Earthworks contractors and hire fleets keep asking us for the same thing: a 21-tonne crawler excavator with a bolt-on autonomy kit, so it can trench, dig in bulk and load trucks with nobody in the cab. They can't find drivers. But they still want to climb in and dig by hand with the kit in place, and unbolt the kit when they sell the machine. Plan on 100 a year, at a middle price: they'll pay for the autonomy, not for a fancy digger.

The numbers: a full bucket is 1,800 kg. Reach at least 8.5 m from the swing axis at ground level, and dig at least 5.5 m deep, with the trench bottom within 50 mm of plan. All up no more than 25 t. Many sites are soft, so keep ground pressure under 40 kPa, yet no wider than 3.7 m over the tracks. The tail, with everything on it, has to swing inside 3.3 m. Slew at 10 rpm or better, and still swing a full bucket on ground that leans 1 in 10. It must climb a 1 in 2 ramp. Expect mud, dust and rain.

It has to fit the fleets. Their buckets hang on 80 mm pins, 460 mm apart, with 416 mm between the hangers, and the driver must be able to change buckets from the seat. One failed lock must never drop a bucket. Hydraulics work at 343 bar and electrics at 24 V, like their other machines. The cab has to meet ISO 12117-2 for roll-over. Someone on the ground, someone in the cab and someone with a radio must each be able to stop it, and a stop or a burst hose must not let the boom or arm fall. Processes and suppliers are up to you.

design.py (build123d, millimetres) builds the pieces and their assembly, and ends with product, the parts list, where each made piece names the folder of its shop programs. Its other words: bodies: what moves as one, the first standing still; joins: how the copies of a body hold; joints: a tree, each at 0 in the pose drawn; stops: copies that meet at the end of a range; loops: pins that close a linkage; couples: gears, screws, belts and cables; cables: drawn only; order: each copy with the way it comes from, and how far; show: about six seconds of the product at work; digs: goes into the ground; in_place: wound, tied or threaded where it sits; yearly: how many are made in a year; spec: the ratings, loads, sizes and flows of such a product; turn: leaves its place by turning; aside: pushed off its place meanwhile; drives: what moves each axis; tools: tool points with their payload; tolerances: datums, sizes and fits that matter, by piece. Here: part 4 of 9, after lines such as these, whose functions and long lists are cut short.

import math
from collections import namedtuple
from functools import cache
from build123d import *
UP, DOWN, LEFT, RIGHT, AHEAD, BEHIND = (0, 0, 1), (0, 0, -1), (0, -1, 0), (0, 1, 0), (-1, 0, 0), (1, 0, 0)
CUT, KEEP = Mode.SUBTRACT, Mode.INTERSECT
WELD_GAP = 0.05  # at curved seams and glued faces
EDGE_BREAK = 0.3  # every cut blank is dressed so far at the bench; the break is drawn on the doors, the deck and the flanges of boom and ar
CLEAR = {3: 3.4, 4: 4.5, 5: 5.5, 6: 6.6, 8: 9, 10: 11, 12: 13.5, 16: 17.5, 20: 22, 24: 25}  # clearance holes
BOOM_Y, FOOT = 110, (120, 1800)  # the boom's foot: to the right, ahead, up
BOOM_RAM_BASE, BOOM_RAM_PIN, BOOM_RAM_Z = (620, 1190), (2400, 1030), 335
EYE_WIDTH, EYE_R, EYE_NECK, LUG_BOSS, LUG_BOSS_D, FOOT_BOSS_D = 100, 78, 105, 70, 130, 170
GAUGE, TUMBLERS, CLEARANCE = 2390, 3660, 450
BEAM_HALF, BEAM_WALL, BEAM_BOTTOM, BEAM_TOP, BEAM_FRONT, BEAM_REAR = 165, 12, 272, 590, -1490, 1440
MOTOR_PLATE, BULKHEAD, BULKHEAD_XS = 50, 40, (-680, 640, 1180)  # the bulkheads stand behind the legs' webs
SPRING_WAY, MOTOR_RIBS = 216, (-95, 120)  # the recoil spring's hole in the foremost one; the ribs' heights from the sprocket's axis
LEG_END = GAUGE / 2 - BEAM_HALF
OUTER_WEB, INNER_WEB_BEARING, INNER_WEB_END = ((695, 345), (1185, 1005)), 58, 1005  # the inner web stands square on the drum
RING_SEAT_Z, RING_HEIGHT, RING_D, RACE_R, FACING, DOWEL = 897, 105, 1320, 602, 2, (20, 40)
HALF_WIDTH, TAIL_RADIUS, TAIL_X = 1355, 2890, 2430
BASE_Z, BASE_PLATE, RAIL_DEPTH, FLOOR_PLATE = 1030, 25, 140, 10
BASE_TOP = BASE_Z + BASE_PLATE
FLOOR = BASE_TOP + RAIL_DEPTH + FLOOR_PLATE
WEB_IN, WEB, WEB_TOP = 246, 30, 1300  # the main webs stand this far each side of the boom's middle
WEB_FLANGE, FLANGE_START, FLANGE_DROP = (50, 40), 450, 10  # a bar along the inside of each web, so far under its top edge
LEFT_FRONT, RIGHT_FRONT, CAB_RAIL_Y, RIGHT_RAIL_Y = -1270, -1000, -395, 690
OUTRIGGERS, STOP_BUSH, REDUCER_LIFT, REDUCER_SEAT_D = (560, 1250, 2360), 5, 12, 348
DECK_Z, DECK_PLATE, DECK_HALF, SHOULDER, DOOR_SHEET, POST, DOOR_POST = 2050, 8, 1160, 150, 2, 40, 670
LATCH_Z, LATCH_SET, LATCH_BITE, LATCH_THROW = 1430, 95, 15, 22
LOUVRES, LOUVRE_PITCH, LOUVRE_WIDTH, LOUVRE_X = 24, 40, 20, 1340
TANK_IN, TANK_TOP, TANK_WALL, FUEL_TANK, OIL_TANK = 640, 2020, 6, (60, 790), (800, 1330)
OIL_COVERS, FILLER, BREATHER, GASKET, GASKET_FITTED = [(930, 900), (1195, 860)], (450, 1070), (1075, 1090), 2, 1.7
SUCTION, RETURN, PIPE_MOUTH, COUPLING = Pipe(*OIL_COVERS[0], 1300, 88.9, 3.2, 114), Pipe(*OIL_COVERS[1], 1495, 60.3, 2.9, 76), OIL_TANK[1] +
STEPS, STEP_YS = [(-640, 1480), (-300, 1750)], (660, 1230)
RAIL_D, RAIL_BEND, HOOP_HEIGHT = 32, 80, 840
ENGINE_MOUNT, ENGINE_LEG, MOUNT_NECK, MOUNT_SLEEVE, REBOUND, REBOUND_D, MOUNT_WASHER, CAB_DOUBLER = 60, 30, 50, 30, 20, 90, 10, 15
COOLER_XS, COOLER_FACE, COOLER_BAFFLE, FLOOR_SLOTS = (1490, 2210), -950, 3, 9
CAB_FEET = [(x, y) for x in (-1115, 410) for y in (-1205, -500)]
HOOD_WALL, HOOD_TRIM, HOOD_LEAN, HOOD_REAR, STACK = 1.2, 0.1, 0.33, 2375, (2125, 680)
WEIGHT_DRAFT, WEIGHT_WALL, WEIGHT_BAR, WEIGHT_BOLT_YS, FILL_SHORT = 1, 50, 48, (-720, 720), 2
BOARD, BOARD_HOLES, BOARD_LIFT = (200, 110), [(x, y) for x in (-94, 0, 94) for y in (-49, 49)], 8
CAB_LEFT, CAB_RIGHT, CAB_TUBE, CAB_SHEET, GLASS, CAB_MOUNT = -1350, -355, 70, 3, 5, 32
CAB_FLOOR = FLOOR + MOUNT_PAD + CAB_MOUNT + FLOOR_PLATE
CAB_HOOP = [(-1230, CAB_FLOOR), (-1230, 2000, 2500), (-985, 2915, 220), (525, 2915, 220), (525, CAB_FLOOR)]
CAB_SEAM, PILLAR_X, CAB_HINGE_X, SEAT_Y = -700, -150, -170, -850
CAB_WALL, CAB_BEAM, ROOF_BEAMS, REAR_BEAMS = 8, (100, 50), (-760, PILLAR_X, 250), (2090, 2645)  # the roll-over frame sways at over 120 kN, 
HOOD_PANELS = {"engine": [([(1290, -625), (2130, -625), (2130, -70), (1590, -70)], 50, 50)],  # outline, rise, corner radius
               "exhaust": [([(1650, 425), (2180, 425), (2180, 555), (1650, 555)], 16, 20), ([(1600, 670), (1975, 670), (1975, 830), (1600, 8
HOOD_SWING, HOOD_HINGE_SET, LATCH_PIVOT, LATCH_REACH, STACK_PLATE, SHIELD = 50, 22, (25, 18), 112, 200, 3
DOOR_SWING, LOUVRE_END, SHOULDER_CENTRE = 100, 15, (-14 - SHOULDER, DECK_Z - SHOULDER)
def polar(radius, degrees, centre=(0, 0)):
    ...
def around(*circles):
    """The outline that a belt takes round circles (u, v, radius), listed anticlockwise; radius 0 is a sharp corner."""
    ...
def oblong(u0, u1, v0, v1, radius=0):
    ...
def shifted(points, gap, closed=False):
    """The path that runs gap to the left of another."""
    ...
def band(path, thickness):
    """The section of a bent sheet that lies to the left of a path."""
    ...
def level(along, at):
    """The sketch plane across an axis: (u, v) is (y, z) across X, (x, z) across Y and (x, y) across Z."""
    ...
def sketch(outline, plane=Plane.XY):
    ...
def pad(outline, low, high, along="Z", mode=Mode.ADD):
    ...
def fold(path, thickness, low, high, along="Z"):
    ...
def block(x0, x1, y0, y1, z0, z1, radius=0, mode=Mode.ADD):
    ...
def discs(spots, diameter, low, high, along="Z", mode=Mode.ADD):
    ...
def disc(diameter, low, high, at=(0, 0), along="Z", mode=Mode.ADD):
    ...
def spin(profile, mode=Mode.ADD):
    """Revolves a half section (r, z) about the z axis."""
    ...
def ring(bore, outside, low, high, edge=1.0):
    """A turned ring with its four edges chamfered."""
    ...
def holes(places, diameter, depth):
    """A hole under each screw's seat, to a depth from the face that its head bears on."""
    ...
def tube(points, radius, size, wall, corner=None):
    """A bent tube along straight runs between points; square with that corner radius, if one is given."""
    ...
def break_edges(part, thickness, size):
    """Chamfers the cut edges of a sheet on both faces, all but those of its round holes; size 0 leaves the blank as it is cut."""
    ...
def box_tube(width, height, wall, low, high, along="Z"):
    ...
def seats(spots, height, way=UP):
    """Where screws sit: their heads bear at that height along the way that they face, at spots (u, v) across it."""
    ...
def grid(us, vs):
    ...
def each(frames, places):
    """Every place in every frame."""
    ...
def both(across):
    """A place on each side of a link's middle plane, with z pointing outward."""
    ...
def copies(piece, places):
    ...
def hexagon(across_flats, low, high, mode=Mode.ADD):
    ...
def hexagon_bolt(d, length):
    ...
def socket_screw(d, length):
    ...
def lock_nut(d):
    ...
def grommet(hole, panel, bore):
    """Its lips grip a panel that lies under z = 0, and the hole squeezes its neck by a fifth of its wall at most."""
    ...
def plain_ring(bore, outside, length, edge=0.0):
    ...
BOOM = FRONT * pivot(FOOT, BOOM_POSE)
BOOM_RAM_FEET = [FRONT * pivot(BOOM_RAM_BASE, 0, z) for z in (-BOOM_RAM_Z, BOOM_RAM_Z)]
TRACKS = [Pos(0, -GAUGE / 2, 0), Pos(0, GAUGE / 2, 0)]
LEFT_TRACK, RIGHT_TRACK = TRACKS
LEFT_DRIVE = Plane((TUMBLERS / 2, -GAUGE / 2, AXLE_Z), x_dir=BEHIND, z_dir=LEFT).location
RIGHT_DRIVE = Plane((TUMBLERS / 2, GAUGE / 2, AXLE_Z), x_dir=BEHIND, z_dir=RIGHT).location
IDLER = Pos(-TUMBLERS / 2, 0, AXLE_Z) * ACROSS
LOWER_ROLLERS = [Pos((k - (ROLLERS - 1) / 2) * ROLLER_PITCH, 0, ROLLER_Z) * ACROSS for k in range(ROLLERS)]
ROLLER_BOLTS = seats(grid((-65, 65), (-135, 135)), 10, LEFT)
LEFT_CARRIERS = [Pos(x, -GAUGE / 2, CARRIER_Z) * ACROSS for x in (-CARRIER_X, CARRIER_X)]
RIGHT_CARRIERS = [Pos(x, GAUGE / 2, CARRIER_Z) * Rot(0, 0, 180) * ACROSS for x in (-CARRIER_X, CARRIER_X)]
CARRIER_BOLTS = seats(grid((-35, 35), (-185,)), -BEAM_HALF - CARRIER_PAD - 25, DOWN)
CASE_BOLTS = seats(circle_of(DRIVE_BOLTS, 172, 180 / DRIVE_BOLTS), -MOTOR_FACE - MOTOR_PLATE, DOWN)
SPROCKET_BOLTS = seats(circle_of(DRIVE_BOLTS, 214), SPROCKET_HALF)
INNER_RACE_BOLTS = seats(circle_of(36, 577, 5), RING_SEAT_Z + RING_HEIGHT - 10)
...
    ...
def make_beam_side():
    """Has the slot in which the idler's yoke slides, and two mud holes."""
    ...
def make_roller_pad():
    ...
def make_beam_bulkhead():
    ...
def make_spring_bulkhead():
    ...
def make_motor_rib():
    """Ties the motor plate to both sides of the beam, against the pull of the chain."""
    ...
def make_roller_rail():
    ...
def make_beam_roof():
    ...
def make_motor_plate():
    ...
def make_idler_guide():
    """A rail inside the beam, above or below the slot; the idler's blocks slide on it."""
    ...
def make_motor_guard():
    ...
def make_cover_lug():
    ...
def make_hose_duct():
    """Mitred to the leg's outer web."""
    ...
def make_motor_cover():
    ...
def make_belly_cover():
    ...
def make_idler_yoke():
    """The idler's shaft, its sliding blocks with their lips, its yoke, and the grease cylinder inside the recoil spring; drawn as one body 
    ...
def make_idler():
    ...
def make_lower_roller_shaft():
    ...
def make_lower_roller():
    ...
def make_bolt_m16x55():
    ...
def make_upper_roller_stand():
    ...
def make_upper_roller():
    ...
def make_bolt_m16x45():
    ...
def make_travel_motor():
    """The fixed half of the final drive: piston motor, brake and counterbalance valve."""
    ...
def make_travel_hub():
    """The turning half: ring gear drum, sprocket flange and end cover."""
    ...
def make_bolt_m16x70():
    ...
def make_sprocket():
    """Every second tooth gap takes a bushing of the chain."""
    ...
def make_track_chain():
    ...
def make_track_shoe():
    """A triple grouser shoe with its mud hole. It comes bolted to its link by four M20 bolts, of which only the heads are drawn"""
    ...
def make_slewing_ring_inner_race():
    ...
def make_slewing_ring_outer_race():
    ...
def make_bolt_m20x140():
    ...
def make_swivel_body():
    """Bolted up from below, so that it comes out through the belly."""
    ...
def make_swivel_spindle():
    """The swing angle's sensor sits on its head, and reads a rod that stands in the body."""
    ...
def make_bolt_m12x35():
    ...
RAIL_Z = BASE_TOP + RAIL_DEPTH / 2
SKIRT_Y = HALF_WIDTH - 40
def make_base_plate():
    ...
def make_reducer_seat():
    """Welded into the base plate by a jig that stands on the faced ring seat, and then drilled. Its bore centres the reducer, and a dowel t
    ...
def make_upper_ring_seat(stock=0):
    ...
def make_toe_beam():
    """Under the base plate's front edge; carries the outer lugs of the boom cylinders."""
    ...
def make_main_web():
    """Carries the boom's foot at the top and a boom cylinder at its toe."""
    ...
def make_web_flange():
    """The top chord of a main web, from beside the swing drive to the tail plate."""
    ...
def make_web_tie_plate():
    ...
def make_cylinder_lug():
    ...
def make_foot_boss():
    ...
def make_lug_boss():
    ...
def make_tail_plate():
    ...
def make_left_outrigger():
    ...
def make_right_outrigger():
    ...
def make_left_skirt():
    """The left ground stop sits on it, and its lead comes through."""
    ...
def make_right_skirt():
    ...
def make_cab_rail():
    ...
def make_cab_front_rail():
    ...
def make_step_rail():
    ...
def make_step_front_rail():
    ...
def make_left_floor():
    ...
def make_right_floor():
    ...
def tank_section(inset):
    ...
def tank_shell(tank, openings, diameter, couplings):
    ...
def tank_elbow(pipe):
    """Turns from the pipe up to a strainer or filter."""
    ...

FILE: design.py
def tank_pipe(pipe):
    with BuildPart() as part:
        disc(pipe.d, pipe.bend, PIPE_MOUTH - pipe.x, along="X")
        disc(pipe.d - 2 * pipe.wall, pipe.bend, PIPE_MOUTH - pipe.x, along="X", mode=CUT)
    return part.part


def element(pipe, length, stem):
    """Screwed into its cover, which holds it on the elbow's mouth; its spigot and sealing ring close that mouth."""
    foot, bore = pipe.z + pipe.bend - TANK_TOP - GASKET_FITTED, pipe.d / 2 - pipe.wall - 1.5
    with BuildPart() as part:
        spin([(0, 40), (10, 40), (10, 20), (16, 20), (16, 10), (stem, 8), (stem, foot + length), (75, foot + length), (75, foot), (bore, foot), (bore, foot - 8), (bore - 2, foot - 8), (bore - 2, foot + length - 10), (0, foot + length - 10)])
    return part.part


def tank_bottom(tank):
    with BuildPart() as part:
        block(*tank, TANK_IN - 50, HALF_WIDTH, FLOOR, FLOOR + 6, 5)
        holes(TANK_BOLTS[tank], CLEAR[10], 6)
        discs(TANK_NUTS[tank], CLEAR[16], FLOOR, FLOOR + 6, mode=CUT)
    return part.part


def tread(length, width):
    """An anti-slip plate, pierced in rows."""
    rows = [[55 * (k - (count - 1) / 2) for k in range(count)] for count in (length // 55, width // 55)]
    with BuildPart() as part:
        block(-length / 2, length / 2, -width / 2, width / 2, 0, 3, 10)
        discs(grid(*rows), 22, 0, 3, mode=CUT)
    return part.part


def step_section():
    (x0, z0), (x1, z1) = STEPS
    return [(x0 + 3, FLOOR + 3, 6), (x0 + 3, z0 - 3, 4), (x1 + 3, z0 - 3, 7), (x1 + 3, z1 - 3, 4), (FUEL_TANK[0] - 5, z1 - 3)]


def make_fuel_tank_bottom():
    return tank_bottom(FUEL_TANK)


def make_fuel_tank_shell():
    return tank_shell(FUEL_TANK, [FILLER], 80, FUEL_COUPLINGS + SPARE_COUPLINGS)


def make_tank_end():
    with BuildPart() as part:
        pad(tank_section(TANK_WALL + WELD_GAP), 0, TANK_WALL, "X")
    return part.part


def make_tank_coupling():
    return plain_ring(14, 30, COUPLING)


def make_tank_nut():
    """Blind, and welded tight inside the tank; a bolt from under the floor holds the tank's outer side down."""
    with BuildPart() as part:
        disc(50, 0, 50)
        holes(seats([(0, 0)], 0, DOWN), 16, 37)
    return part.part


def make_fuel_filler():
    with BuildPart() as part:
        spin([(40, 0), (48, 0), (48, 35), (58, 35), (58, 62), (50, 70), (0, 70), (0, 40), (40, 40)])
    return part.part


def make_tank_tread():
    return tread(680, 290)


def make_rail_socket():
    with BuildPart() as part:
        ring(RAIL_D + 0.6, 52, 0, 120)
        holes([RAIL_BOLT], CLEAR[10], 52)
    return part.part


def make_socket_plate():
    """Spreads a handrail's load on the thin plate under it."""
    with BuildPart() as part:
        block(-40, 40, -60, 60, 0, 8, 15)
        disc(52 + 2 * WELD_GAP, 0, 8, mode=CUT)
    return part.part


def make_oil_tank_bottom():
    return tank_bottom(OIL_TANK)


def make_oil_tank_shell():
    return tank_shell(OIL_TANK, OIL_COVERS, 170, OIL_COUPLINGS + DRAIN_COUPLINGS)


def make_oil_tank_end():
    with BuildPart() as part:
        add(make_tank_end())
        for pipe in (SUCTION, RETURN):
            disc(pipe.d + 2 * WELD_GAP, 0, TANK_WALL, (pipe.y, pipe.z), "X", CUT)
    return part.part


def make_suction_pipe():
    return tank_pipe(SUCTION)


def make_suction_elbow():
    return tank_elbow(SUCTION)


def make_return_pipe():
    return tank_pipe(RETURN)


def make_return_elbow():
    return tank_elbow(RETURN)


def make_tank_breather():
    with BuildPart() as part:
        spin([(0, -12), (7, -12), (7, 0), (12, 0), (12, 6), (24, 6), (24, 32, 6), (0, 32)])
    return part.part


def make_tank_flange():
    with BuildPart() as part:
        ring(165, 236, 0, 20, 0)
        holes(OIL_COVER_BOLTS, 10, 32)
    return part.part


def make_cover_gasket():
    with BuildPart() as part:
        ring(165, 236, 20, 20 + GASKET, 0)
        holes(OIL_COVER_BOLTS, CLEAR[10], 12)
    return part.part


def make_filter_cover():
    with BuildPart() as part:
        spin([(0, 20), (118, 20), (118, 31), (117, 32), (80, 32), (74, 95), (66, 102), (0, 102)])
        holes(OIL_COVER_BOLTS, CLEAR[10], 12)
        holes(seats([(0, 0)], 20, DOWN), 20, 30)
    return part.part


def make_return_filter():
    return element(RETURN, 450, 30)


def make_strainer_cover():
    with BuildPart() as part:
        spin([(0, 20), (118, 20), (118, 31), (117, 32), (30, 32), (28, 64), (24, 68), (0, 68)])
        holes(OIL_COVER_BOLTS, CLEAR[10], 12)
        holes(seats([(0, 0)], 20, DOWN), 20, 30)
    return part.part


def make_suction_strainer():
    return element(SUCTION, 200, 8)


def make_bolt_m10x30():
    return hexagon_bolt(10, 30)

def make_step_cover():
    with BuildPart() as part:
        fold([(STEPS[0][0] - 55, FLOOR), *[(x, z - 3 * (k == 0), r + (k == 0)) for k, (x, z, r) in enumerate(step_section()[:-1])], step_section()[-1]], 3, *STEP_YS, "Y")
        holes(STEP_BOLTS, CLEAR[10], 3)
    return part.part


def make_step_side():
    with BuildPart() as part:
        pad([(STEPS[0][0] + 3.5, FLOOR), *shifted(step_section(), -WELD_GAP)[1:], (FUEL_TANK[0] - 5, FLOOR)], 0, 3, "Y")
    return part.part


def make_step_tread():
    return tread(280, 500)


# Autonomy kit: the valve interface

def shell_body(length, width, height, radius, edge, inset, flange):
    """A formed lid's outside or inside, carried on below its flange."""
    with BuildPart() as part:
        extrude(sketch(oblong(inset - length / 2, length / 2 - inset, inset - width / 2, width / 2 - inset, radius - inset)), height - inset, taper=5)
        fillet(part.faces().sort_by(Axis.Z)[-1].edges(), edge - inset)
        block(-length / 2 - flange - 40 * bool(inset), length / 2 + flange + 40 * bool(inset), -width / 2 - flange - 40 * bool(inset), width / 2 + flange + 40 * bool(inset), -10, 3 - inset)
    return part.part


def lid_body(inset):
    return shell_body(232, 140, 55, 16, 10, inset, 18)


def rack_cover_body(inset):
    return shell_body(366, 640, 125, 55, 22, inset, 19)


def sealed_unit(name, width, fins=0):
    """A sealed electronic unit with two ears and an M12 socket for each lead."""
    length, height = RACK_UNITS[name][1], UNIT_HEIGHTS[name]
    with BuildPart() as part:
        block(-length / 2 - 18, length / 2 + 18, -15, 15, 0, 4, 5)
        block(-length / 2, length / 2, -width / 2, width / 2, 0, height, 6)
        for k in range(fins):
            block(length * ((k + 0.5) / fins - 0.5) - 5, length * ((k + 0.5) / fins - 0.5) + 5, -width, width if name == "computer" else 10, height - 16, height, mode=CUT)
        with Locations(*UNIT_SOCKETS[name]):
            Cylinder(7.5, 12, align=(Align.CENTER, Align.CENTER, Align.MIN))
        holes(unit_screws(length), CLEAR[6], 4)
    return part.part


def make_pressure_sensor():
    with BuildPart() as part:
        disc(14, -12, 0)
        hexagon(22, 0, 12)
        disc(20, 12, 52)
        disc(12, 52, 64)
    return part.part


def make_pilot_manifold():
    """A supply gallery and a tank gallery cut six cartridge bores; each has its own outlet to a spool of the main valve."""
    with BuildPart() as part:
        block(-100, 100, -50, 50, 0, 80)
        holes(CARTRIDGES, 20, 20)
        holes(CARTRIDGES, 12, 68)
        with Locations(*CARTRIDGES):
            with Locations((0, 0, -68)):
                Cone(0, 6, 3.6, align=(Align.CENTER, Align.CENTER, Align.MAX), mode=CUT)
        discs(GALLERIES, 12.5, -100, 100, "X", CUT)
        holes(seats(GALLERIES, 100, BEHIND) + seats(GALLERIES, -100, AHEAD), 14, 14)
        holes(PILOT_OUTLETS, 14, 16)
        holes(PILOT_OUTLETS, 8, 50)
        holes(MANIFOLD_BOLTS, CLEAR[10], 80)
    return part.part


def make_socket_screw_m10x90():
    return socket_screw(10, 90)


def make_pilot_cartridge():
    """Its stem carries three O-rings between the galleries"""
    with BuildPart() as part:
        spin([(0, -62), (5.95, -62), (5.95, -14), (10, -14), (10, 0), (15, 0), (15, 58), (12, 62), (0, 62)])
        block(-7, 7, -9, 9, 62, 78)
    return part.part


def make_controller_base():
    with BuildPart() as part:
        block(-170, 170, -90, 90, 0, 6, 10)
        holes(CONTROLLER_BOLTS, CLEAR[10], 6)
        holes(BOARD_SCREWS, 3, 20)
        holes(LID_SCREWS, 4, 12)
    return part.part


def make_board_spacer():
    return plain_ring(3.2, 6, BOARD_LIFT)


def make_valve_board():
    with BuildPart() as part:
        block(-BOARD[0] / 2, BOARD[0] / 2, -BOARD[1] / 2, BOARD[1] / 2, 0, 1.6)
        discs(BOARD_HOLES, 3.2, 0, 1.6, mode=CUT)
    return part.part


def make_socket_screw_m3x14():
    return socket_screw(3, 14)


def make_lid_gasket():
    with BuildPart() as part:
        block(-134, 134, -88, 88, 6, 9, 4)
        block(-118, 118, -72, 72, 6, 9, 18, CUT)
        holes(LID_SCREWS, CLEAR[4], 5)
    return part.part


def make_controller_lid():
    with BuildPart() as part:
        add(lid_body(0))
        add(lid_body(3), mode=CUT)
        holes(each(LID.inverse(), LID_SCREWS), CLEAR[4], 3)
        holes(seats(LID_HOLES, 55), 22, 3)
    return part.part


def make_lid_grommet():
    return grommet(22, 3, 16)


def make_socket_screw_m4x10():
    return socket_screw(4, 10)


def make_fuse_box():
    with BuildPart() as part:
        block(-90, 90, -20, 20, 0, 6, 5)
        block(-55, 55, -45, 45, 0, 130, 8)
        holes(FUSE_BOX_BOLTS, CLEAR[10], 6)
    return part.part


def make_inertial_sensor():
    with BuildPart() as part:
        block(-52, 52, -28, 28, 12, 18, 8)
        block(-30, 30, -28, 28, 18, 46, 6)
        disc(15, 28, 42, (0, 32), "Y")
        holes(SENSOR_BOLTS, CLEAR[6], 6)
    return part.part


def make_bolt_m6x16():
    return hexagon_bolt(6, 16)


# Cab

def pane(outline, low):
    """Glass that laps 20 over its opening in a side wall. Its 3 mm bead of adhesive is drawn as a thin glue line"""
    with BuildPart() as part:
        pad(shifted(outline, -20, True), low, low + GLASS, "Y")
    return part.part


def bent_pane(path):
    with BuildPart() as part:
        fold(shifted(path, CAB_SHEET + WELD_GAP), GLASS, CAB_INSIDE[0] + 8, CAB_INSIDE[1] - 8, "Y")
    return part.part


def opening(path):
    pad(band(shifted(path, -5), 15), CAB_INSIDE[0] + 30, CAB_INSIDE[1] - 30, "Y", CUT)


def roof_body(inset):
    """The roof cap's outside or inside, with five ribs."""
    with BuildPart() as part:
        extrude(sketch(oblong(-235 + inset, 300 - inset, CAB_INSIDE[0] + 15 + inset, CAB_INSIDE[1] - 15 - inset, 60 - inset), level("Z", -10)), 32 - inset, taper=10)
        fillet(part.faces().sort_by(Axis.Z)[-1].edges(), 10 - inset)
        for k in range(5):
            y = sum(CAB_INSIDE) / 2 + 140 * (k - 2)
            extrude(sketch(oblong(-185 + inset / 2, 250 - inset / 2, y - 48 + inset / 2, y + 48 - inset / 2, 40 - inset / 2), level("Z", 20 - inset)), 12, taper=45)
    return part.part


def make_cab_mount():
    with BuildPart() as part:
        r, neck, top = MOUNT_SLEEVE / 2, MOUNT_NECK / 2, CAB_MOUNT + FLOOR_PLATE + CAB_DOUBLER
        spin([(r, 0), (55, 0), (55, 6), (48, 10), (48, 22), (55, 26), (55, CAB_MOUNT), (neck, CAB_MOUNT), (neck, top), (r, top)])
    return part.part


def make_cab_mount_sleeve():
    return plain_ring(21, MOUNT_SLEEVE, CAB_MOUNT + FLOOR_PLATE + CAB_DOUBLER + REBOUND)


def make_mount_doubler():
    """Ties a mount to the sill beam and the hoop's foot."""
    with BuildPart() as part:
        block(-85, 85, -75, 75, 0, CAB_DOUBLER, 5)
        disc(MOUNT_NECK, 0, CAB_DOUBLER, mode=CUT)
    return part.part


def make_cab_cross_beam():
    with BuildPart() as part:
        box_tube(*CAB_BEAM, CAB_WALL, *CAB_INSIDE, "Y")
    return part.part


def make_cab_floor():
    with BuildPart() as part:
        block(CAB_HOOP[0][0] - 42, CAB_HOOP[-1][0] + 42, CAB_LEFT, CAB_RIGHT, CAB_FLOOR - FLOOR_PLATE, CAB_FLOOR, 5)
        holes(seats(CAB_FEET, CAB_FLOOR), MOUNT_NECK, FLOOR_PLATE)
        holes(CAB_FLOOR_BOLTS, 10, 20)
        holes([CAB_HOLE], 90, FLOOR_PLATE)
    return part.part


def make_cab_hoop():
    with BuildPart() as part:
        tube(CAB_HOOP_PATH, 0, CAB_TUBE, CAB_WALL, 2 * CAB_WALL)
    return part.part


def make_cab_pillar():
    with BuildPart() as part:
        box_tube(100, CAB_TUBE, CAB_WALL, CAB_FLOOR, CAB_HOOP[2][1] - CAB_TUBE / 2)
        holes(each(Pos(-PILLAR_X, -CAB_LEFT - CAB_TUBE / 2, 0) * CAB_STOP, STOP_BOLTS), 6, 5 + CAB_WALL)
    return part.part


def make_cab_front():
    with BuildPart() as part:
        fold(CAB_SKIN[:3] + [(CAB_SEAM, CAB_SKIN[2][1])], CAB_SHEET, *CAB_INSIDE, "Y")
        opening(cab_front(1370, 1595))
        opening(cab_front(1660, 2720))
    return part.part


def make_cab_back():
    with BuildPart() as part:
        fold([(CAB_SEAM, CAB_SKIN[2][1])] + CAB_SKIN[3:], CAB_SHEET, *CAB_INSIDE, "Y")
        block(-540, -290, CAB_INSIDE[0] + 90, CAB_INSIDE[1] - 90, ROOF_Z - 10, ROOF_Z + 10, 30, CUT)
        opening([(CAB_SKIN[4][0], 2590), (CAB_SKIN[4][0], 2150)])
    return part.part


def make_cab_right_wall():
    with BuildPart() as part:
        edge = shifted(CAB_HOOP, 10)
        pad([(edge[0][0], FLOOR + 12), *edge[1:4], (edge[4][0], FLOOR + 12)], CAB_RIGHT, CAB_RIGHT + CAB_SHEET, "Y")
        pad(RIGHT_WINDOW, CAB_RIGHT, CAB_RIGHT + CAB_SHEET, "Y", CUT)
    return part.part


def make_cab_left_wall():
    """The quarter panel and the sill under the door."""
    with BuildPart() as part:
        edge = shifted(CAB_HOOP, 10)
        pad([(edge[0][0], FLOOR + 12), (edge[0][0], 1295), (PILLAR_X + 10, 1295), (PILLAR_X + 10, edge[3][1]), edge[3], (edge[4][0], FLOOR + 12)], CAB_LEFT - CAB_SHEET, CAB_LEFT, "Y")
        pad(QUARTER_WINDOW, CAB_LEFT - CAB_SHEET, CAB_LEFT, "Y", CUT)
        holes([CATCH], CLEAR[8], CAB_SHEET)
    return part.part


def make_rack_foot():
    return plain_ring(10, 32, 25)


def make_guard_pad():
    with BuildPart() as part:
        block(-45, 45, -18, 18, 0, 20, 6)
        disc(10, 0, 20, mode=CUT)
    return part.part


def make_aerial():
    with BuildPart() as part:
        disc(10, -14, 0)
        disc(32, 0, 70)
        disc(10, 0, 345, (0, 60), "X")
        disc(14, -30, 70, (345, 0))
        disc(5, 70, 150, (345, 0))
    return part.part


def make_cab_hinge_leaf():
    return hinge_leaf(14 + CAB_SHEET, None)


def make_floor_grommet():
    return grommet(90, FLOOR_PLATE, 78)


def make_cab_door_striker():
    with BuildPart() as part:
        post = CAB_HOOP[0][0] + CAB_TUBE / 2
        block(post, post + 23, CAB_LEFT + 15, CAB_LEFT + 32, CAB_LATCH.position.Z - 30, CAB_LATCH.position.Z + 30)
    return part.part


def make_console():
    with BuildPart() as part:
        block(-250, 330, -50, 50, 0, 6, 10)
        pad([(-190, 6), (270, 6), (270, 520, 40), (-120, 520, 40), (-290, 440, 30), (-290, 300, 30)], -70, 70, "Y")
        pad(oblong(-60, 250, 520, 580, 20), -40, 40, "Y")
        with Locations(Pos(-205, 0, 460) * Rot(0, -18, 0)):
            Cone(48, 16, 110, align=(Align.CENTER, Align.CENTER, Align.MIN))
            Cylinder(19, 240, align=(Align.CENTER, Align.CENTER, Align.MIN))
        disc(22, -520, -270, (-50, 380), "X")
        holes(CONSOLE_BOLTS, CLEAR[10], 6)
    return part.part


def make_seat():
    with BuildPart() as part:
        block(-320, 220, SEAT_Y - 200, SEAT_Y + 200, CAB_FLOOR, CAB_FLOOR + 6, 15)
        block(-250, 150, SEAT_Y - 140, SEAT_Y + 140, CAB_FLOOR + 6, 1580, 30)
        pad([(-370, 1580, 30), (180, 1560, 30), (320, 2270, 40), (210, 2290, 40), (90, 1700, 60), (-370, 1720, 50)], SEAT_Y - 240, SEAT_Y + 240, "Y")
        pad([(235, 2260), (300, 2250), (350, 2490, 35), (250, 2510, 35)], SEAT_Y - 130, SEAT_Y + 130, "Y")
        holes(SEAT_BOLTS, CLEAR[10], 6)
    return part.part


def make_tablet():
    with BuildPart() as part:
        block(-65, 65, -35, 35, 0, 6, 10)
        disc(35, 6, 720)
        with Locations(Pos(-8, -60, 790) * Rot(0, 0, -20) * Rot(0, -15, 0)):
            Box(35, 300, 210)
        holes(DISPLAY_BOLTS, CLEAR[10], 6)
    return part.part


def make_travel_pedals():
    with BuildPart() as part:
        block(-90, 90, -190, 190, 0, 6, 15)
        block(-60, 60, -120, 120, 6, 60, 15)
        for side in (-1, 1):
            pad([(-130, 120), (110, 30), (110, 45), (-130, 135)], side * 85 - 40, side * 85 + 40, "Y")
            disc(18, 50, 700, (0, side * 25))
            disc(36, 700, 790, (0, side * 25))
        holes(PEDAL_BOLTS, CLEAR[10], 6)
    return part.part


def make_door_catch():
    with BuildPart() as part:
        spin([(4, 0), (20, 0), (17, 25), (6.4, 25), (5.6, 24.4), (5.6, 23.5), (7.6, 21), (7.6, 12.5), (0, 12.5), (0, 11), (4, 11)])
    return part.part


def make_bolt_m8x12():
    return hexagon_bolt(8, 12)


def make_windscreen():
    return bent_pane(cab_front(1635, 2745))


def make_lower_screen():
    return bent_pane(cab_front(1345, 1620))


def make_rear_window():
    return bent_pane([(CAB_SKIN[4][0], 2615), (CAB_SKIN[4][0], 2125)])


def make_right_window():
    return pane(RIGHT_WINDOW, CAB_RIGHT + CAB_SHEET + WELD_GAP)


def make_quarter_window():
    return pane(QUARTER_WINDOW, CAB_LEFT - CAB_SHEET - WELD_GAP - GLASS)


def make_roof_hatch():
    """It is glued shut"""
    with BuildPart() as part:
        block(-565, -265, CAB_INSIDE[0] + 65, CAB_INSIDE[1] - 65, ROOF_Z, ROOF_Z + 10, 45)
        for y in (-1080, -620):
            block(-290, -250, y - 40, y + 40, ROOF_Z, ROOF_Z + 28, 6)
    return part.part


def make_roof_cap():
    with BuildPart() as part:
        add(roof_body(0))
        add(roof_body(3), mode=CUT)
        block(-300, 400, CAB_LEFT, CAB_RIGHT, 0.08, 60, mode=KEEP)  # on its glue line
    return part.part


def make_cab_door_skin(edge=EDGE_BREAK):
    with BuildPart() as part:
        rim = shifted(CAB_HOOP, -10)
        pad([(rim[0][0], 1300, 30), *rim[1:3], (CAB_HINGE_X - 6, rim[2][1], 20), (CAB_HINGE_X - 6, 1300, 20)], CAB_LEFT - CAB_SHEET, CAB_LEFT, "Y")
        for window in DOOR_WINDOWS + [oblong(*DOOR_HANDLE, 10)]:
            pad(window, CAB_LEFT - CAB_SHEET, CAB_LEFT, "Y", CUT)
        break_edges(part, CAB_SHEET, edge)
    return part.part


def make_cab_door_rim():
    with BuildPart() as part:
        tube(DOOR_RIM, 0, 30, 2, 5)
    return part.part


def make_cab_door_rail():
    with BuildPart() as part:
        box_tube(30, 50, 2, -1114.5, -250, "X")
    return part.part


def make_cab_hinge_knuckle():
    return make_door_hinge_knuckle()


def make_cab_lock_bolt():
    return latch_bolt(128)


def make_cab_door_lock():
    """Its outside handle and key barrel lie flush in the door's skin."""
    with BuildPart() as part:
        pad(oblong(-1100, -900, 1385, 1470, 15), CAB_LEFT, CAB_LEFT + 48, "Y")
        pad(oblong(-1060, -940, 1415, 1440, 8), CAB_LEFT + 48, CAB_LEFT + 60, "Y")
        outside = shifted(oblong(*DOOR_HANDLE, 10), 1, True)
        pad(outside, CAB_LEFT - CAB_SHEET, CAB_LEFT, "Y")
        pad(oblong(-1065, -1035, 1406, 1449, 6), CAB_LEFT - CAB_SHEET, CAB_LEFT + 14, "Y", CUT)
        disc(16, CAB_LEFT - CAB_SHEET, CAB_LEFT - 1, (-945, 1427), "Y", CUT)
        add(CAB_LATCH * latch_room(), mode=CUT)
    return part.part


def make_door_stud():
    with BuildPart() as part:
        spin([(0, 13.5), (4, 13.5), (7, 17), (7, 22), (4, 25), (15, 25), (15, 28), (0, 28)])
    return part.part


def make_door_window():
    return pane(DOOR_WINDOWS[0], CAB_LEFT - CAB_SHEET - WELD_GAP - GLASS)


def make_door_lower_window():
    return pane(DOOR_WINDOWS[1], CAB_LEFT - CAB_SHEET - WELD_GAP - GLASS)


# Counterweight, deck, doors and hood

@cache
def weight_body(inset=0):
    """The counterweight's outside, or its inside: its back is an arc about the swing axis."""
    with BuildPart() as part:
        spin(shifted([(2000, BASE_Z - 10), (TAIL_RADIUS - 190, BASE_Z - 10, 100), (TAIL_RADIUS, 1480, 600), (TAIL_RADIUS, DECK_Z, 110), (2000, DECK_Z)], inset, True))
        front = [(-HALF_WIDTH, BASE_Z, 60), (HALF_WIDTH, BASE_Z, 60), (HALF_WIDTH, DECK_Z - 0.01, SHOULDER), (-HALF_WIDTH, DECK_Z - 0.01, SHOULDER)]
        extrude(sketch(shifted(front, inset, True), level("X", TAIL_X)), 500, taper=WEIGHT_DRAFT, mode=KEEP)
    return part.part


def weight_hollow(inset):
    """The room inside the shell, round the two bars that take the bolts."""
    grow = inset - WEIGHT_WALL
    with BuildPart() as part:
        add(weight_body(inset))
        for y in WEIGHT_BOLT_YS:
            block(TAIL_X - 60, TAIL_X + WEIGHT_BAR + grow, y - 45 - grow, y + 45 + grow, BASE_Z, DECK_Z, 12, CUT)
    return part.part


def side_door(name):
    """Sheet that rolls over the shoulder, in its hinge's frame."""
    skin = -14 - DOOR_SHEET
    radius = SHOULDER - DOOR_SHEET
    shoulder = [(skin, DECK_Z - DOOR_SHEET, radius)]
    if name == "left rear door":  # three rolls, with the ends of the louvres on short flats between them
        shoulder = [(*polar(radius / math.cos(math.radians(a - b) / 2), (a + b) / 2, SHOULDER_CENTRE), radius - 12) for a, b in ((90, 90 - LOUVRE_END), (90 - LOUVRE_END, LOUVRE_END), (LOUVRE_END, 0))]
    pad(band([(DECK_HALF - HALF_WIDTH - 9, DECK_Z - DOOR_SHEET), *shoulder, (skin, FLOOR + 4)], DOOR_SHEET), 6, SIDE_DOORS[name][1], "X")
    x = LATCHES[name].position.X
    pad(oblong(x - 45, x + 45, LATCH_Z - 30, LATCH_Z + 30, 6), skin, -14, "Y", CUT)
    holes(each(LATCHES[name], LATCH_SCREWS), CLEAR[6], DOOR_SHEET)


def latch_bolt(length):
    """Slides along x; its head meets the ends of the room in the latch's case."""
    with BuildPart() as part:
        pad([(0, -5), (length - 9, -5), (length, 3), (length, 5), (0, 5)], -12, 12)
        block(0, 10, -5, 5, -18, 18)
    return part.part


def latch_room():
    with BuildPart() as part:
        block(-LATCH_THROW, 10, -5.1, 5.1, -18.1, 18.1)
        block(10, 100, -5.1, 5.1, -12.1, 12.1)
    return part.part


def hood_body(name, inset):
    """A cover's outside (inset 0) or its inside, carried on below the deck."""
    plan, leans, height = HOODS[name]

    def contour(outline, leans, z, radius):
        lines = [shifted([a, b], lean * z + inset * math.hypot(1, lean)) for a, b, lean in zip(outline, outline[1:] + outline[:1], leans)]
        corners = []
        for (a, b), (c, d) in zip(lines[-1:] + lines[:-1], lines):
            one, other = Vector(b[:2]) - Vector(a[:2]), Vector(d[:2]) - Vector(c[:2])
            meet = Vector(a[:2]) + one * ((Vector(c[:2]) - Vector(a[:2])).cross(other).Z / one.cross(other).Z)
            corners.append((meet.X, meet.Y, radius - math.copysign(inset, one.cross(other).Z)))
        return corners

    with BuildPart() as part:
        loft([sketch(contour(plan, leans, z, 85), level("Z", z)) for z in (-40, height - inset)], ruled=True)
        fillet(part.faces().sort_by(Axis.Z)[-1].edges(), 45 - inset)
        for outline, rise, corner in HOOD_PANELS.get(name, []):
            loft([sketch(contour(outline, [1.2] * 4, z, corner + 1.2 * (rise - z) - 0.56 * inset), level("Z", height + z)) for z in (-8, rise - inset)], ruled=True)
            fillet([edge for edge in part.edges().group_by(Axis.Z)[-1] if outline[0][1] < edge.center().Y < outline[2][1]], 16 - inset)
    return part.part


def hood_cover(name):
    """Drawn from sheet steel."""
    with BuildPart() as part:
        add(hood_body(name, 0))
        add(hood_body(name, HOOD_WALL), mode=CUT)
        block(1000, 2600, -1200, 1200, HOOD_TRIM, HOODS[name][2] + 75, mode=KEEP)
        if name == "exhaust":
            disc(170, 300, 400, STACK, mode=CUT)
            holes(each(Pos(0, 0, -DECK_Z), STACK_SCREWS + SHIELD_SCREWS), CLEAR[6], 8)
    return part.part


def hoop(name):
    with BuildPart() as part:
        tube(hoop_path(name), RAIL_BEND, RAIL_D, 2.5)
        holes([RAIL_BOLT, Pos(HOOPS[name][1], 0, 0) * RAIL_BOLT], CLEAR[10], 52)
    return part.part


def hinge_leaf(reach, stop):
    """The fixed half of a weld-on hinge; its dog stops the door at that angle."""
    with BuildPart() as part:
        disc(24, -50, 0)
        disc(12, 0, 40)
        block(-22, 0, -reach, 0, -50, 0)
        if stop:
            pad([polar(10, stop), polar(24, stop), polar(24, 150), polar(10, 150)], -50, 0)
            pad([polar(14, stop), polar(24, stop), polar(24, 150), polar(14, 150)], 0, 30)
    return part.part


def make_counterweight():
    """A filled shell, 4.3 t in all."""
    with BuildPart() as part:
        add(weight_body())
        add(weight_hollow(WEIGHT_WALL), mode=CUT)
        holes(WEIGHT_BOLTS, 24, 30 + WEIGHT_BAR)
        holes(WEIGHT_TOP_BOLTS, 10, 38)
    return part.part


def make_counterweight_concrete():
    """Poured into the shell and struck off short of its rim, so that only the iron bears on the tail plate"""
    with BuildPart() as part:
        add(weight_hollow(WEIGHT_WALL + 0.3))
        block(TAIL_X - 10, TAIL_X + FILL_SHORT, -HALF_WIDTH, HALF_WIDTH, BASE_Z, DECK_Z, mode=CUT)
    return part.part


def make_bolt_m24x70():
    return hexagon_bolt(24, 70)


def make_cab_bulkhead():
    with BuildPart() as part:
        pad([(-1295, FLOOR), (-280, FLOOR), (-280, DECK_Z - DECK_PLATE - 2), (-DECK_HALF, DECK_Z - DECK_PLATE - 2), (-1295, DECK_Z - 160)], 607, 610, "X")
        holes(BULKHEAD_HOLES, 90, 3)
    return part.part


def make_bulkhead_grommet():
    return grommet(90, 3, 78)


def make_door_hinge_leaf():
    return hinge_leaf(14 + DOOR_SHEET, DOOR_SWING)


def make_door_hinge_knuckle():
    with BuildPart() as part:
        disc(24, 0, 50)
        block(0, 60, -14, 0, 0, 50)
        disc(12.1, 0, 42, mode=CUT)
    return part.part


def make_door_latch():
    """Screwed behind the door's cut-out, in which its paddle shows."""
    with BuildPart() as part:
        pad(oblong(-64, 64, -40, 40, 8), -72, -14 - DOOR_SHEET, "Y")
        pad(oblong(-44.5, 44.5, -29.5, 29.5, 6), -14 - DOOR_SHEET, -11, "Y")
        pad(oblong(-35, 15, -20, 20, 4), -30, -11, "Y", CUT)
        add(LATCH_BOLT * latch_room(), mode=CUT)
        holes(LATCH_SCREWS, 6, 16)
    return part.part


def make_door_latch_bolt():
    return latch_bolt(LATCH_SET + LATCH_BITE)


def make_left_rear_door(edge=EDGE_BREAK):
    with BuildPart() as part:
        side_door("left rear door")
        for k in range(LOUVRES):
            x = SIDE_DOORS["left rear door"][0].position.X - LOUVRE_X - k * LOUVRE_PITCH
            pad([SHOULDER_CENTRE, *(polar(220, angle, SHOULDER_CENTRE) for angle in (LOUVRE_END + 1, 89 - LOUVRE_END))], x - LOUVRE_WIDTH, x, "X", CUT)
            block(x - LOUVRE_WIDTH, x, -20, -10, 1790, 1865, mode=CUT)
        break_edges(part, DOOR_SHEET, edge)
    return part.part


def make_left_front_door(edge=EDGE_BREAK):
    with BuildPart() as part:
        side_door("left front door")
        break_edges(part, DOOR_SHEET, edge)
    return part.part


def make_right_door(edge=EDGE_BREAK):
    with BuildPart() as part:
        side_door("right door")
        for k in range(LOUVRES - 6):  # the hot air's way out
            block(120 + k * LOUVRE_PITCH, 120 + k * LOUVRE_PITCH + LOUVRE_WIDTH, -20, -10, 1540, 1865, mode=CUT)
        break_edges(part, DOOR_SHEET, edge)
    return part.part


def make_bolt_m6x12():
    return hexagon_bolt(6, 12)


def make_deck(edge=EDGE_BREAK):
    with BuildPart() as part:
        low = DECK_Z - DECK_PLATE
        pad([(595, -DECK_HALF), (TAIL_X - 4, -DECK_HALF), (TAIL_X - 4, DECK_HALF), (OIL_TANK[1] + 6, DECK_HALF), (OIL_TANK[1] + 6, TANK_IN - 6, 10), (660, TANK_IN - 6, 10), (660, -345, 10), (595, -345)], low, DECK_Z)
        block(1460, 2330, COOLER_FACE - 3, 870, low, DECK_Z, 40, CUT)
        for k in range(18):
            block(1420 + LOUVRE_PITCH * k, 1420 + LOUVRE_PITCH * k + LOUVRE_WIDTH, -1140, -1065, low, DECK_Z, mode=CUT)
        holes(DECK_BOLTS, CLEAR[12], DECK_PLATE)
        holes(each(CLEATS, CLEAT_BOLT), 8, 15)
        holes(each(STOP_BUTTONS, STOP_BOLTS), 6, 15)
        holes(STOP_BUTTONS, 32, DECK_PLATE)
        holes([DECK_HOLE], 60, DECK_PLATE)
        break_edges(part, DECK_PLATE, edge)
    return part.part


def make_long_tread():
    return tread(170, 660)


def make_short_tread():
    return tread(170, 280)


def make_deck_grommet():
    return grommet(60, DECK_PLATE, 48)


def make_bolt_m12x25():
    return hexagon_bolt(12, 25)


def make_hood_cleat():
    """Spot-welded to a cover's wall and bolted to the deck."""
    with BuildPart() as part:
        fold([(WELD_GAP - 95 * HOOD_LEAN, 95), (WELD_GAP, 0, 7), (50, 0)], 3, -25, 25, "Y")
        holes([CLEAT_BOLT], CLEAR[8], 3)
    return part.part


def make_exhaust_hood():
    return hood_cover("exhaust")


def make_engine_hood():
    return hood_cover("engine")


def make_cooler_hood():
    return hood_cover("cooler")


def make_heat_shield():
    """Lies under the exhaust hood's roof, with air between it and the raised panels"""
    with BuildPart() as part:
        block(1540, 2222, 398, 854, HOOD_ROOF - HOOD_WALL - SHIELD, HOOD_ROOF - HOOD_WALL, 20)
        holes(seats([STACK], HOOD_ROOF), 170, 10)
        holes(STACK_SCREWS + SHIELD_SCREWS, 6, 12)
    return part.part


def make_stack_plate():
    with BuildPart() as part:
        block(STACK[0] - STACK_PLATE / 2, STACK[0] + STACK_PLATE / 2, STACK[1] - STACK_PLATE / 2, STACK[1] + STACK_PLATE / 2, HOOD_ROOF, HOOD_ROOF + SHIELD, 15)
        holes(seats([STACK], HOOD_ROOF + SHIELD), 154, SHIELD)
        holes(STACK_SCREWS, CLEAR[6], SHIELD)
    return part.part


def make_hood_hinge_leaf():
    with BuildPart() as part:
        block(-18, 25, -60, 60, -HOOD_HINGE_SET, 3 - HOOD_HINGE_SET)
        for low, high in ((-60, -30), (30, 60)):
            pad([(-18, -HOOD_HINGE_SET), (18, -HOOD_HINGE_SET), (18, 18, 17), (-18, 18, 17)], low, high, "Y")
        disc(16, -60, 60, along="Y")
    return part.part


def make_hood_hinge_knuckle():
    """Its spur meets the leaf when the hood is open."""
    with BuildPart() as part:
        wall = [(-HOOD_HINGE_SET - HOOD_LEAN * (z + HOOD_HINGE_SET), z) for z in (100, 0)]
        disc(36, -29.5, 29.5, along="Y")
        pad([(0, -5), polar(26, HOOD_SWING - math.degrees(math.asin((HOOD_HINGE_SET - 3) / 26))), polar(17, 50), *wall], -29.5, 29.5, "Y")
        disc(16.1, -30, 30, along="Y", mode=CUT)
    return part.part


def make_hood_latch():
    with BuildPart() as part:
        x, z = LATCH_PIVOT
        block(x - 13, x + 9, -22, 22, 0, z - 6)
        for low, high in ((-22, -13.5), (13.5, 22)):
            pad([(x - 9, 0), (x + 9, 0), (x + 9, z + 9, 8), (x - 9, z + 9, 8)], low, high, "Y")
        disc(6, -22, 22, LATCH_PIVOT, "Y")
    return part.part


def make_hood_latch_lever():
    """Handle and loop, which go past centre as they shut, are drawn as one piece"""
    with BuildPart() as part:
        pad(around((0, 0, 6), (6, LATCH_REACH + 13, 0), (-6, LATCH_REACH + 13, 0)), -13, 13, "Y")
        block(-6, 6, -8, 8, LATCH_REACH - 30, LATCH_REACH, mode=CUT)
        disc(6.1, -13, 13, along="Y", mode=CUT)
    return part.part


def make_latch_keeper():
    with BuildPart() as part:
        block(-LEVER_STAND, 3 - LEVER_STAND, -16, 16, LATCH_REACH - 40, LATCH_REACH + 25)
        pad([(-LEVER_STAND, LATCH_REACH - 22), (2, LATCH_REACH - 10), (2, LATCH_REACH - 0.05), (-6, LATCH_REACH - 0.05), (-6, LATCH_REACH + 10), (-LEVER_STAND, LATCH_REACH + 20)], -7, 7, "Y")
    return part.part


def make_exhaust_stack():
    with BuildPart() as part:
        tube(STACK_PIPE, 240, 120, 2.5)
        holes([STACK_BOLT], CLEAR[8], 12)
    return part.part


def make_fuel_rail():
    return hoop("fuel")


def make_fuel_rail_bar():
    return plain_ring(16, 20, HOOPS["fuel"][1] - RAIL_D)


def make_oil_rail():
    return hoop("oil")


def make_oil_rail_bar():
    return plain_ring(16, 20, HOOPS["oil"][1] - RAIL_D)


def make_deck_rail():
    return hoop("deck")


def make_deck_rail_bar():
    return plain_ring(16, 20, HOOPS["deck"][1] - RAIL_D)


def make_step_rail_tube():
    with BuildPart() as part:
        tube(STEP_RAIL, RAIL_BEND, RAIL_D, 2.5)
        holes(each(RAIL_FEET[-2:], RAIL_BOLT), CLEAR[10], 52)
    return part.part


def make_bolt_m10x65():
    return hexagon_bolt(10, 65)


def make_lock_nut_m10():
    return lock_nut(10)


# Autonomy kit: roof rack, masts and stop buttons


def make_rack_plate():
    with BuildPart() as part:
        pad([(-1085, CAB_LEFT + 10, 40), (-590, CAB_LEFT + 10, 20), (-590, CAB_LEFT + 70, 10), (-640, CAB_LEFT + 110, 20), (-640, -600, 20), (-570, CAB_RIGHT - 70, 10), (-570, CAB_RIGHT - 5, 20), (-830, CAB_RIGHT - 5, 40), (-1085, -520, 40)], RACK_Z, RACK_Z + 6)
        holes(RACK_BOLTS, CLEAR[10], 6)
        holes(each(RACK, COVER_SCREWS), 5, 10)
        holes([frame * seat for frame, length in RACK_UNITS.values() for seat in unit_screws(length)], 6, 10)
        holes(each(RACK_LIDARS + RACK_CAMERAS, HANGER_SCREWS), CLEAR[5], 6)
        holes([RACK_HOLE], 40, 6)
        for x, y in grid(range(-930, -729, 40), (-1240, -950)):  # air for the computer
            block(x - 8, x + 8, y - 15, y + 15, RACK_Z, RACK_Z + 6, 5, CUT)
    return part.part


def make_rack_grommet():
    return grommet(40, 6, 30)


def make_left_lidar():
    return lidar()


def lidar():
    with BuildPart() as part:
        spin([(0, 0), (46, 0), (46, 20), (42, 22), (42, 58), (45, 60), (45, 70), (38, 76), (0, 76)])
        holes(HANGER_SCREWS, 5, 18)
    return part.part


def make_right_lidar():
    return lidar()


def make_camera():
    with BuildPart() as part:
        block(-25, 25, -34, 34, 0, 48, 6)
        disc(34, -50, -25, (0, 26), "X")
        holes(HANGER_SCREWS, 5, 18)
    return part.part


def make_socket_screw_m5x14():
    return socket_screw(5, 14)


def make_computer():
    return sealed_unit("computer", 220, 12)


def make_satellite_receiver():
    return sealed_unit("receiver", 90)


def make_ethernet_switch():
    return sealed_unit("switch", 80)


def make_dc_converter():
    return sealed_unit("converter", 80, 7)


def make_socket_screw_m6x10():
    return socket_screw(6, 10)

def make_rack_cover():
    with BuildPart() as part:
        add(rack_cover_body(0))
        add(rack_cover_body(3), mode=CUT)
        holes(COVER_SCREWS, CLEAR[5], 3)
        holes(each(COVER_HOLES, Pos(0, 0, 0.5)), 25, 5)
        holes(each(COVER_VENTS, Pos(0, 0, 0.5)), 12, 5)
    return part.part


def make_cover_grommet():
    return grommet(25, 3, 19)


def make_socket_screw_m5x10():
    return socket_screw(5, 10)


def make_mast_foot():
    with BuildPart() as part:
        block(-80, 80, -45, 45, 0, 8, 10)
        holes(MAST_BOLTS, CLEAR[10], 8)
        disc(20, 0, 8, mode=CUT)
    return part.part


def make_mast_post():
    with BuildPart() as part:
        box_tube(60, 60, 3, 8, MAST_HEAD.position.Z + 15)
    return part.part


def make_mast_arm():
    with BuildPart() as part:
        box_tube(70, 50, 3, -38, MAST_HEAD.position.X - 30, "X")
    return part.part


def make_pole_clamp():
    with BuildPart() as part:
        ring(35.4, 60, 0, 80)
        holes([POLE_BOLT], 10, 25)
    return part.part


def make_antenna_pole():
    with BuildPart() as part:
        disc(35, -300, 130)
        holes([Pos(0, 0, 130)], 16, 30)
    return part.part


def make_satellite_antenna():
    with BuildPart() as part:
        spin([(0, -18), (8, -18), (8, 0), (30, 0), (84, 26), (88, 28), (88, 40), (80, 44), (74, 66, 14), (0, 74)])
    return part.part


def make_radio_dome():
    with BuildPart() as part:
        block(-40, 40, -140, 140, 0, 8, 15)
        spin([(0, 8), (60, 8), (60, 70), (105, 80), (105, 110), (92, 130), (72, 400, 45), (0, 400)])
        holes(DOME_BOLTS, CLEAR[10], 8)
    return part.part


def make_rear_lidar_bracket():
    with BuildPart() as part:
        fold([(-90, 0), (85, 0, 14), (130, 234, 8), (265, 234)], 6, -110, 70, "Y")
        holes(REAR_BRACKET_BOLTS, CLEAR[10], 6)
        holes(each(REAR_BRACKET.inverse() * REAR_LIDAR, HANGER_SCREWS), CLEAR[5], 6)
    return part.part


def make_rear_lidar():
    with BuildPart() as part:
        spin([(0, 0), (70, 0), (95, 20), (95, 50), (70, 85, 30), (0, 92)])
        holes(HANGER_SCREWS, 5, 18)
    return part.part


def make_skirt_grommet():
    return grommet(32, 5, 24)


def make_stop_button():
    with BuildPart() as part:
        block(-70, 70, -22, 22, 0, 5, 5)
        block(-38, 38, -38, 38, 0, 60, 8)
        spin([(0, 60), (14, 60), (14, 76), (22, 78), (22, 88, 6), (0, 92)])
        holes(STOP_BOLTS, CLEAR[6], 5)
    return part.part


if __name__ == "__main__":
    assembly = Compound(children=[
        *copies(make_centre_bottom_plate(), HALF_TURNS),  # Centre bottom plate
        *copies(make_centre_cross_web(), HALF_TURNS),  # Centre cross web
        *copies(make_leg_outer_web(), leg_webs(*OUTER_WEB)),  # Leg outer web
        *copies(make_leg_inner_web(), leg_webs(*INNER_WEB)),  # Leg inner web
        *copies(make_lower_drum_half(), HALF_TURNS),  # Lower drum half
        *copies(make_drum_rib(), HALF_TURNS),  # Drum rib
        Pos() * make_centre_top_plate(),  # Centre top plate-1
        *copies(make_leg_top_plate(), LEG_TOPS),  # Leg top plate
        *copies(make_ring_drum_half(), HALF_TURNS),  # Ring drum half
        *copies(make_lower_ring_seat(), SEAT_QUARTERS),  # Lower ring seat
        *copies(make_beam_side(), [Pos(0, side * (LEG_END + 6), 0) for side in (-1, 1)]),  # Beam side
        *copies(make_roller_pad(), LEFT_CARRIERS + RIGHT_CARRIERS),  # Roller pad
        *copies(make_beam_bulkhead(), each(TRACKS, [Pos(x - BULKHEAD_XS[0], 0, 0) for x in BULKHEAD_XS])),  # Beam bulkhead
        *copies(make_spring_bulkhead(), TRACKS),  # Spring bulkhead
        *copies(make_motor_rib(), [Pos(0, 0, z) * drive for drive in (LEFT_DRIVE, RIGHT_DRIVE) for z in MOTOR_RIBS]),  # Motor rib
        *copies(make_beam_side(), [Pos(0, side * (GAUGE / 2 + BEAM_HALF - 6), 0) for side in (-1, 1)]),  # Beam side
        *copies(make_roller_rail(), each(TRACKS, [Pos(0, -135, 0), Pos(0, 135, 0)])),  # Roller rail
        *copies(make_beam_roof(), TRACKS),  # Beam roof
        *copies(make_motor_plate(), [LEFT_DRIVE, RIGHT_DRIVE]),  # Motor plate
        *copies(make_idler_guide(), each(TRACKS, IDLER_GUIDES)),  # Idler guide
        *copies(make_motor_guard(), GUARDS),  # Motor guard
        *copies(make_cover_lug(), each(MOTOR_COVERS, COVER_LUGS)),  # Cover lug
        *copies(make_hose_duct(), DUCTS),  # Hose duct
        *copies(make_motor_cover(), MOTOR_COVERS),  # Motor cover
        Pos() * make_belly_cover(),  # Belly cover-1
        *copies(make_dowel(), each(LOWER_DOWELS + UPPER_DOWELS + [SWING_DRIVE * REDUCER_DOWEL], Pos(0, 0, -DOWEL[1]))),  # Dowel
        *copies(make_idler_yoke(), each(TRACKS, IDLER)),  # Idler yoke
        *copies(make_idler(), each(TRACKS, IDLER)),  # Idler
        *copies(make_lower_roller_shaft(), each(TRACKS, LOWER_ROLLERS)),  # Lower roller shaft
        *copies(make_lower_roller(), each(TRACKS, LOWER_ROLLERS)),  # Lower roller
        *copies(make_bolt_m16x55(), each(each(TRACKS, LOWER_ROLLERS), ROLLER_BOLTS)),  # Bolt M16x55
        *copies(make_upper_roller_stand(), LEFT_CARRIERS + RIGHT_CARRIERS),  # Upper roller stand
        *copies(make_upper_roller(), LEFT_CARRIERS + RIGHT_CARRIERS),  # Upper roller
        *copies(make_bolt_m16x45(), each(LEFT_CARRIERS + RIGHT_CARRIERS, CARRIER_BOLTS)),  # Bolt M16x45
        *copies(make_travel_motor(), [LEFT_DRIVE, RIGHT_DRIVE]),  # Travel motor
        *copies(make_travel_hub(), [LEFT_HUB, RIGHT_HUB]),  # Travel hub
        *copies(make_bolt_m16x70(), each([LEFT_DRIVE, RIGHT_DRIVE], CASE_BOLTS)),  # Bolt M16x70
        *copies(make_sprocket(), [LEFT_HUB, RIGHT_HUB]),  # Sprocket
        *copies(make_bolt_m16x70(), each(LEFT_HUB, SPROCKET_BOLTS)),  # Bolt M16x70
        *copies(make_bolt_m16x70(), each(RIGHT_HUB, SPROCKET_BOLTS)),  # Bolt M16x70
        LEFT_TRACK * make_track_chain(),  # Track chain-1
        *copies(make_track_shoe(), each(LEFT_TRACK, chain_stations(0.5))),  # Track shoe
        RIGHT_TRACK * make_track_chain(),  # Track chain-2
        *copies(make_track_shoe(), each(RIGHT_TRACK, chain_stations(0.5))),  # Track shoe
        Pos() * make_slewing_ring_inner_race(),  # Slewing ring inner race-1
        Pos() * make_slewing_ring_outer_race(),  # Slewing ring outer race-1
        *copies(make_bolt_m20x140(), INNER_RACE_BOLTS),  # Bolt M20x140
        Pos() * make_swivel_body(),  # Swivel body-1
        Pos() * make_swivel_spindle(),  # Swivel spindle-1
        *copies(make_bolt_m12x35(), SWIVEL_BOLTS),  # Bolt M12x35
        Pos() * make_base_plate(),  # Base plate-1
        *copies(make_upper_ring_seat(), SEAT_QUARTERS),  # Upper ring seat
        SWING_DRIVE * make_reducer_seat(),  # Reducer seat-1
        Pos() * make_toe_beam(),  # Toe beam-1
        *copies(make_main_web(), [Pos(0, y, 0) for y in WEB_YS]),  # Main web
        Plane((-480, BOOM_Y, BASE_TOP + 0.3), x_dir=LEFT, z_dir=(-0.83, 0, 0.56)).location * make_web_tie_plate(),  # Web tie plate-1
        *copies(make_cylinder_lug(), [Pos(0, BOOM_Y - BOOM_RAM_Z - 80, 0), Pos(0, BOOM_Y + BOOM_RAM_Z + 55, 0)]),  # Cylinder lug
        *copies(make_foot_boss(), each(BOOM, both(WEB_IN))),  # Foot boss
        *copies(make_lug_boss(), each(BOOM_RAM_FEET, both(EYE_WIDTH / 2 + 1))),  # Lug boss
        Pos() * make_tail_plate(),  # Tail plate-1
        *copies(make_web_flange(), [Pos(0, BOOM_Y + side * (WEB_IN - WEB_FLANGE[0] / 2), WEB_TOP - FLANGE_DROP) for side in (-1, 1)]),  # Web flange
        *copies(make_left_outrigger(), [Pos(x, WEB_YS[0], RAIL_Z) * Rot(0, 0, -90) for x in (-260, *OUTRIGGERS)]),  # Left outrigger
        *copies(make_right_outrigger(), [Pos(x, WEB_YS[1] + WEB, RAIL_Z) * Rot(0, 0, 90) for x in (-260, *OUTRIGGERS)]),  # Right outrigger
        Pos(LEFT_FRONT, -SKIRT_Y, RAIL_Z) * make_left_skirt(),  # Left skirt-1
        Pos(RIGHT_FRONT, SKIRT_Y, RAIL_Z) * make_right_skirt(),  # Right skirt-1
        Pos(LEFT_FRONT, CAB_RAIL_Y, RAIL_Z) * make_cab_rail(),  # Cab rail-1
        Pos(LEFT_FRONT + 40, CAB_RAIL_Y - 40, RAIL_Z) * Rot(0, 0, -90) * make_cab_front_rail(),  # Cab front rail-1
        Pos(RIGHT_FRONT, RIGHT_RAIL_Y, RAIL_Z) * make_step_rail(),  # Step rail-1
        Pos(RIGHT_FRONT + 40, RIGHT_RAIL_Y + 40, RAIL_Z) * Rot(0, 0, 90) * make_step_front_rail(),  # Step front rail-1
        Pos() * make_left_floor(),  # Left floor-1
        Pos() * make_right_floor(),  # Right floor-1
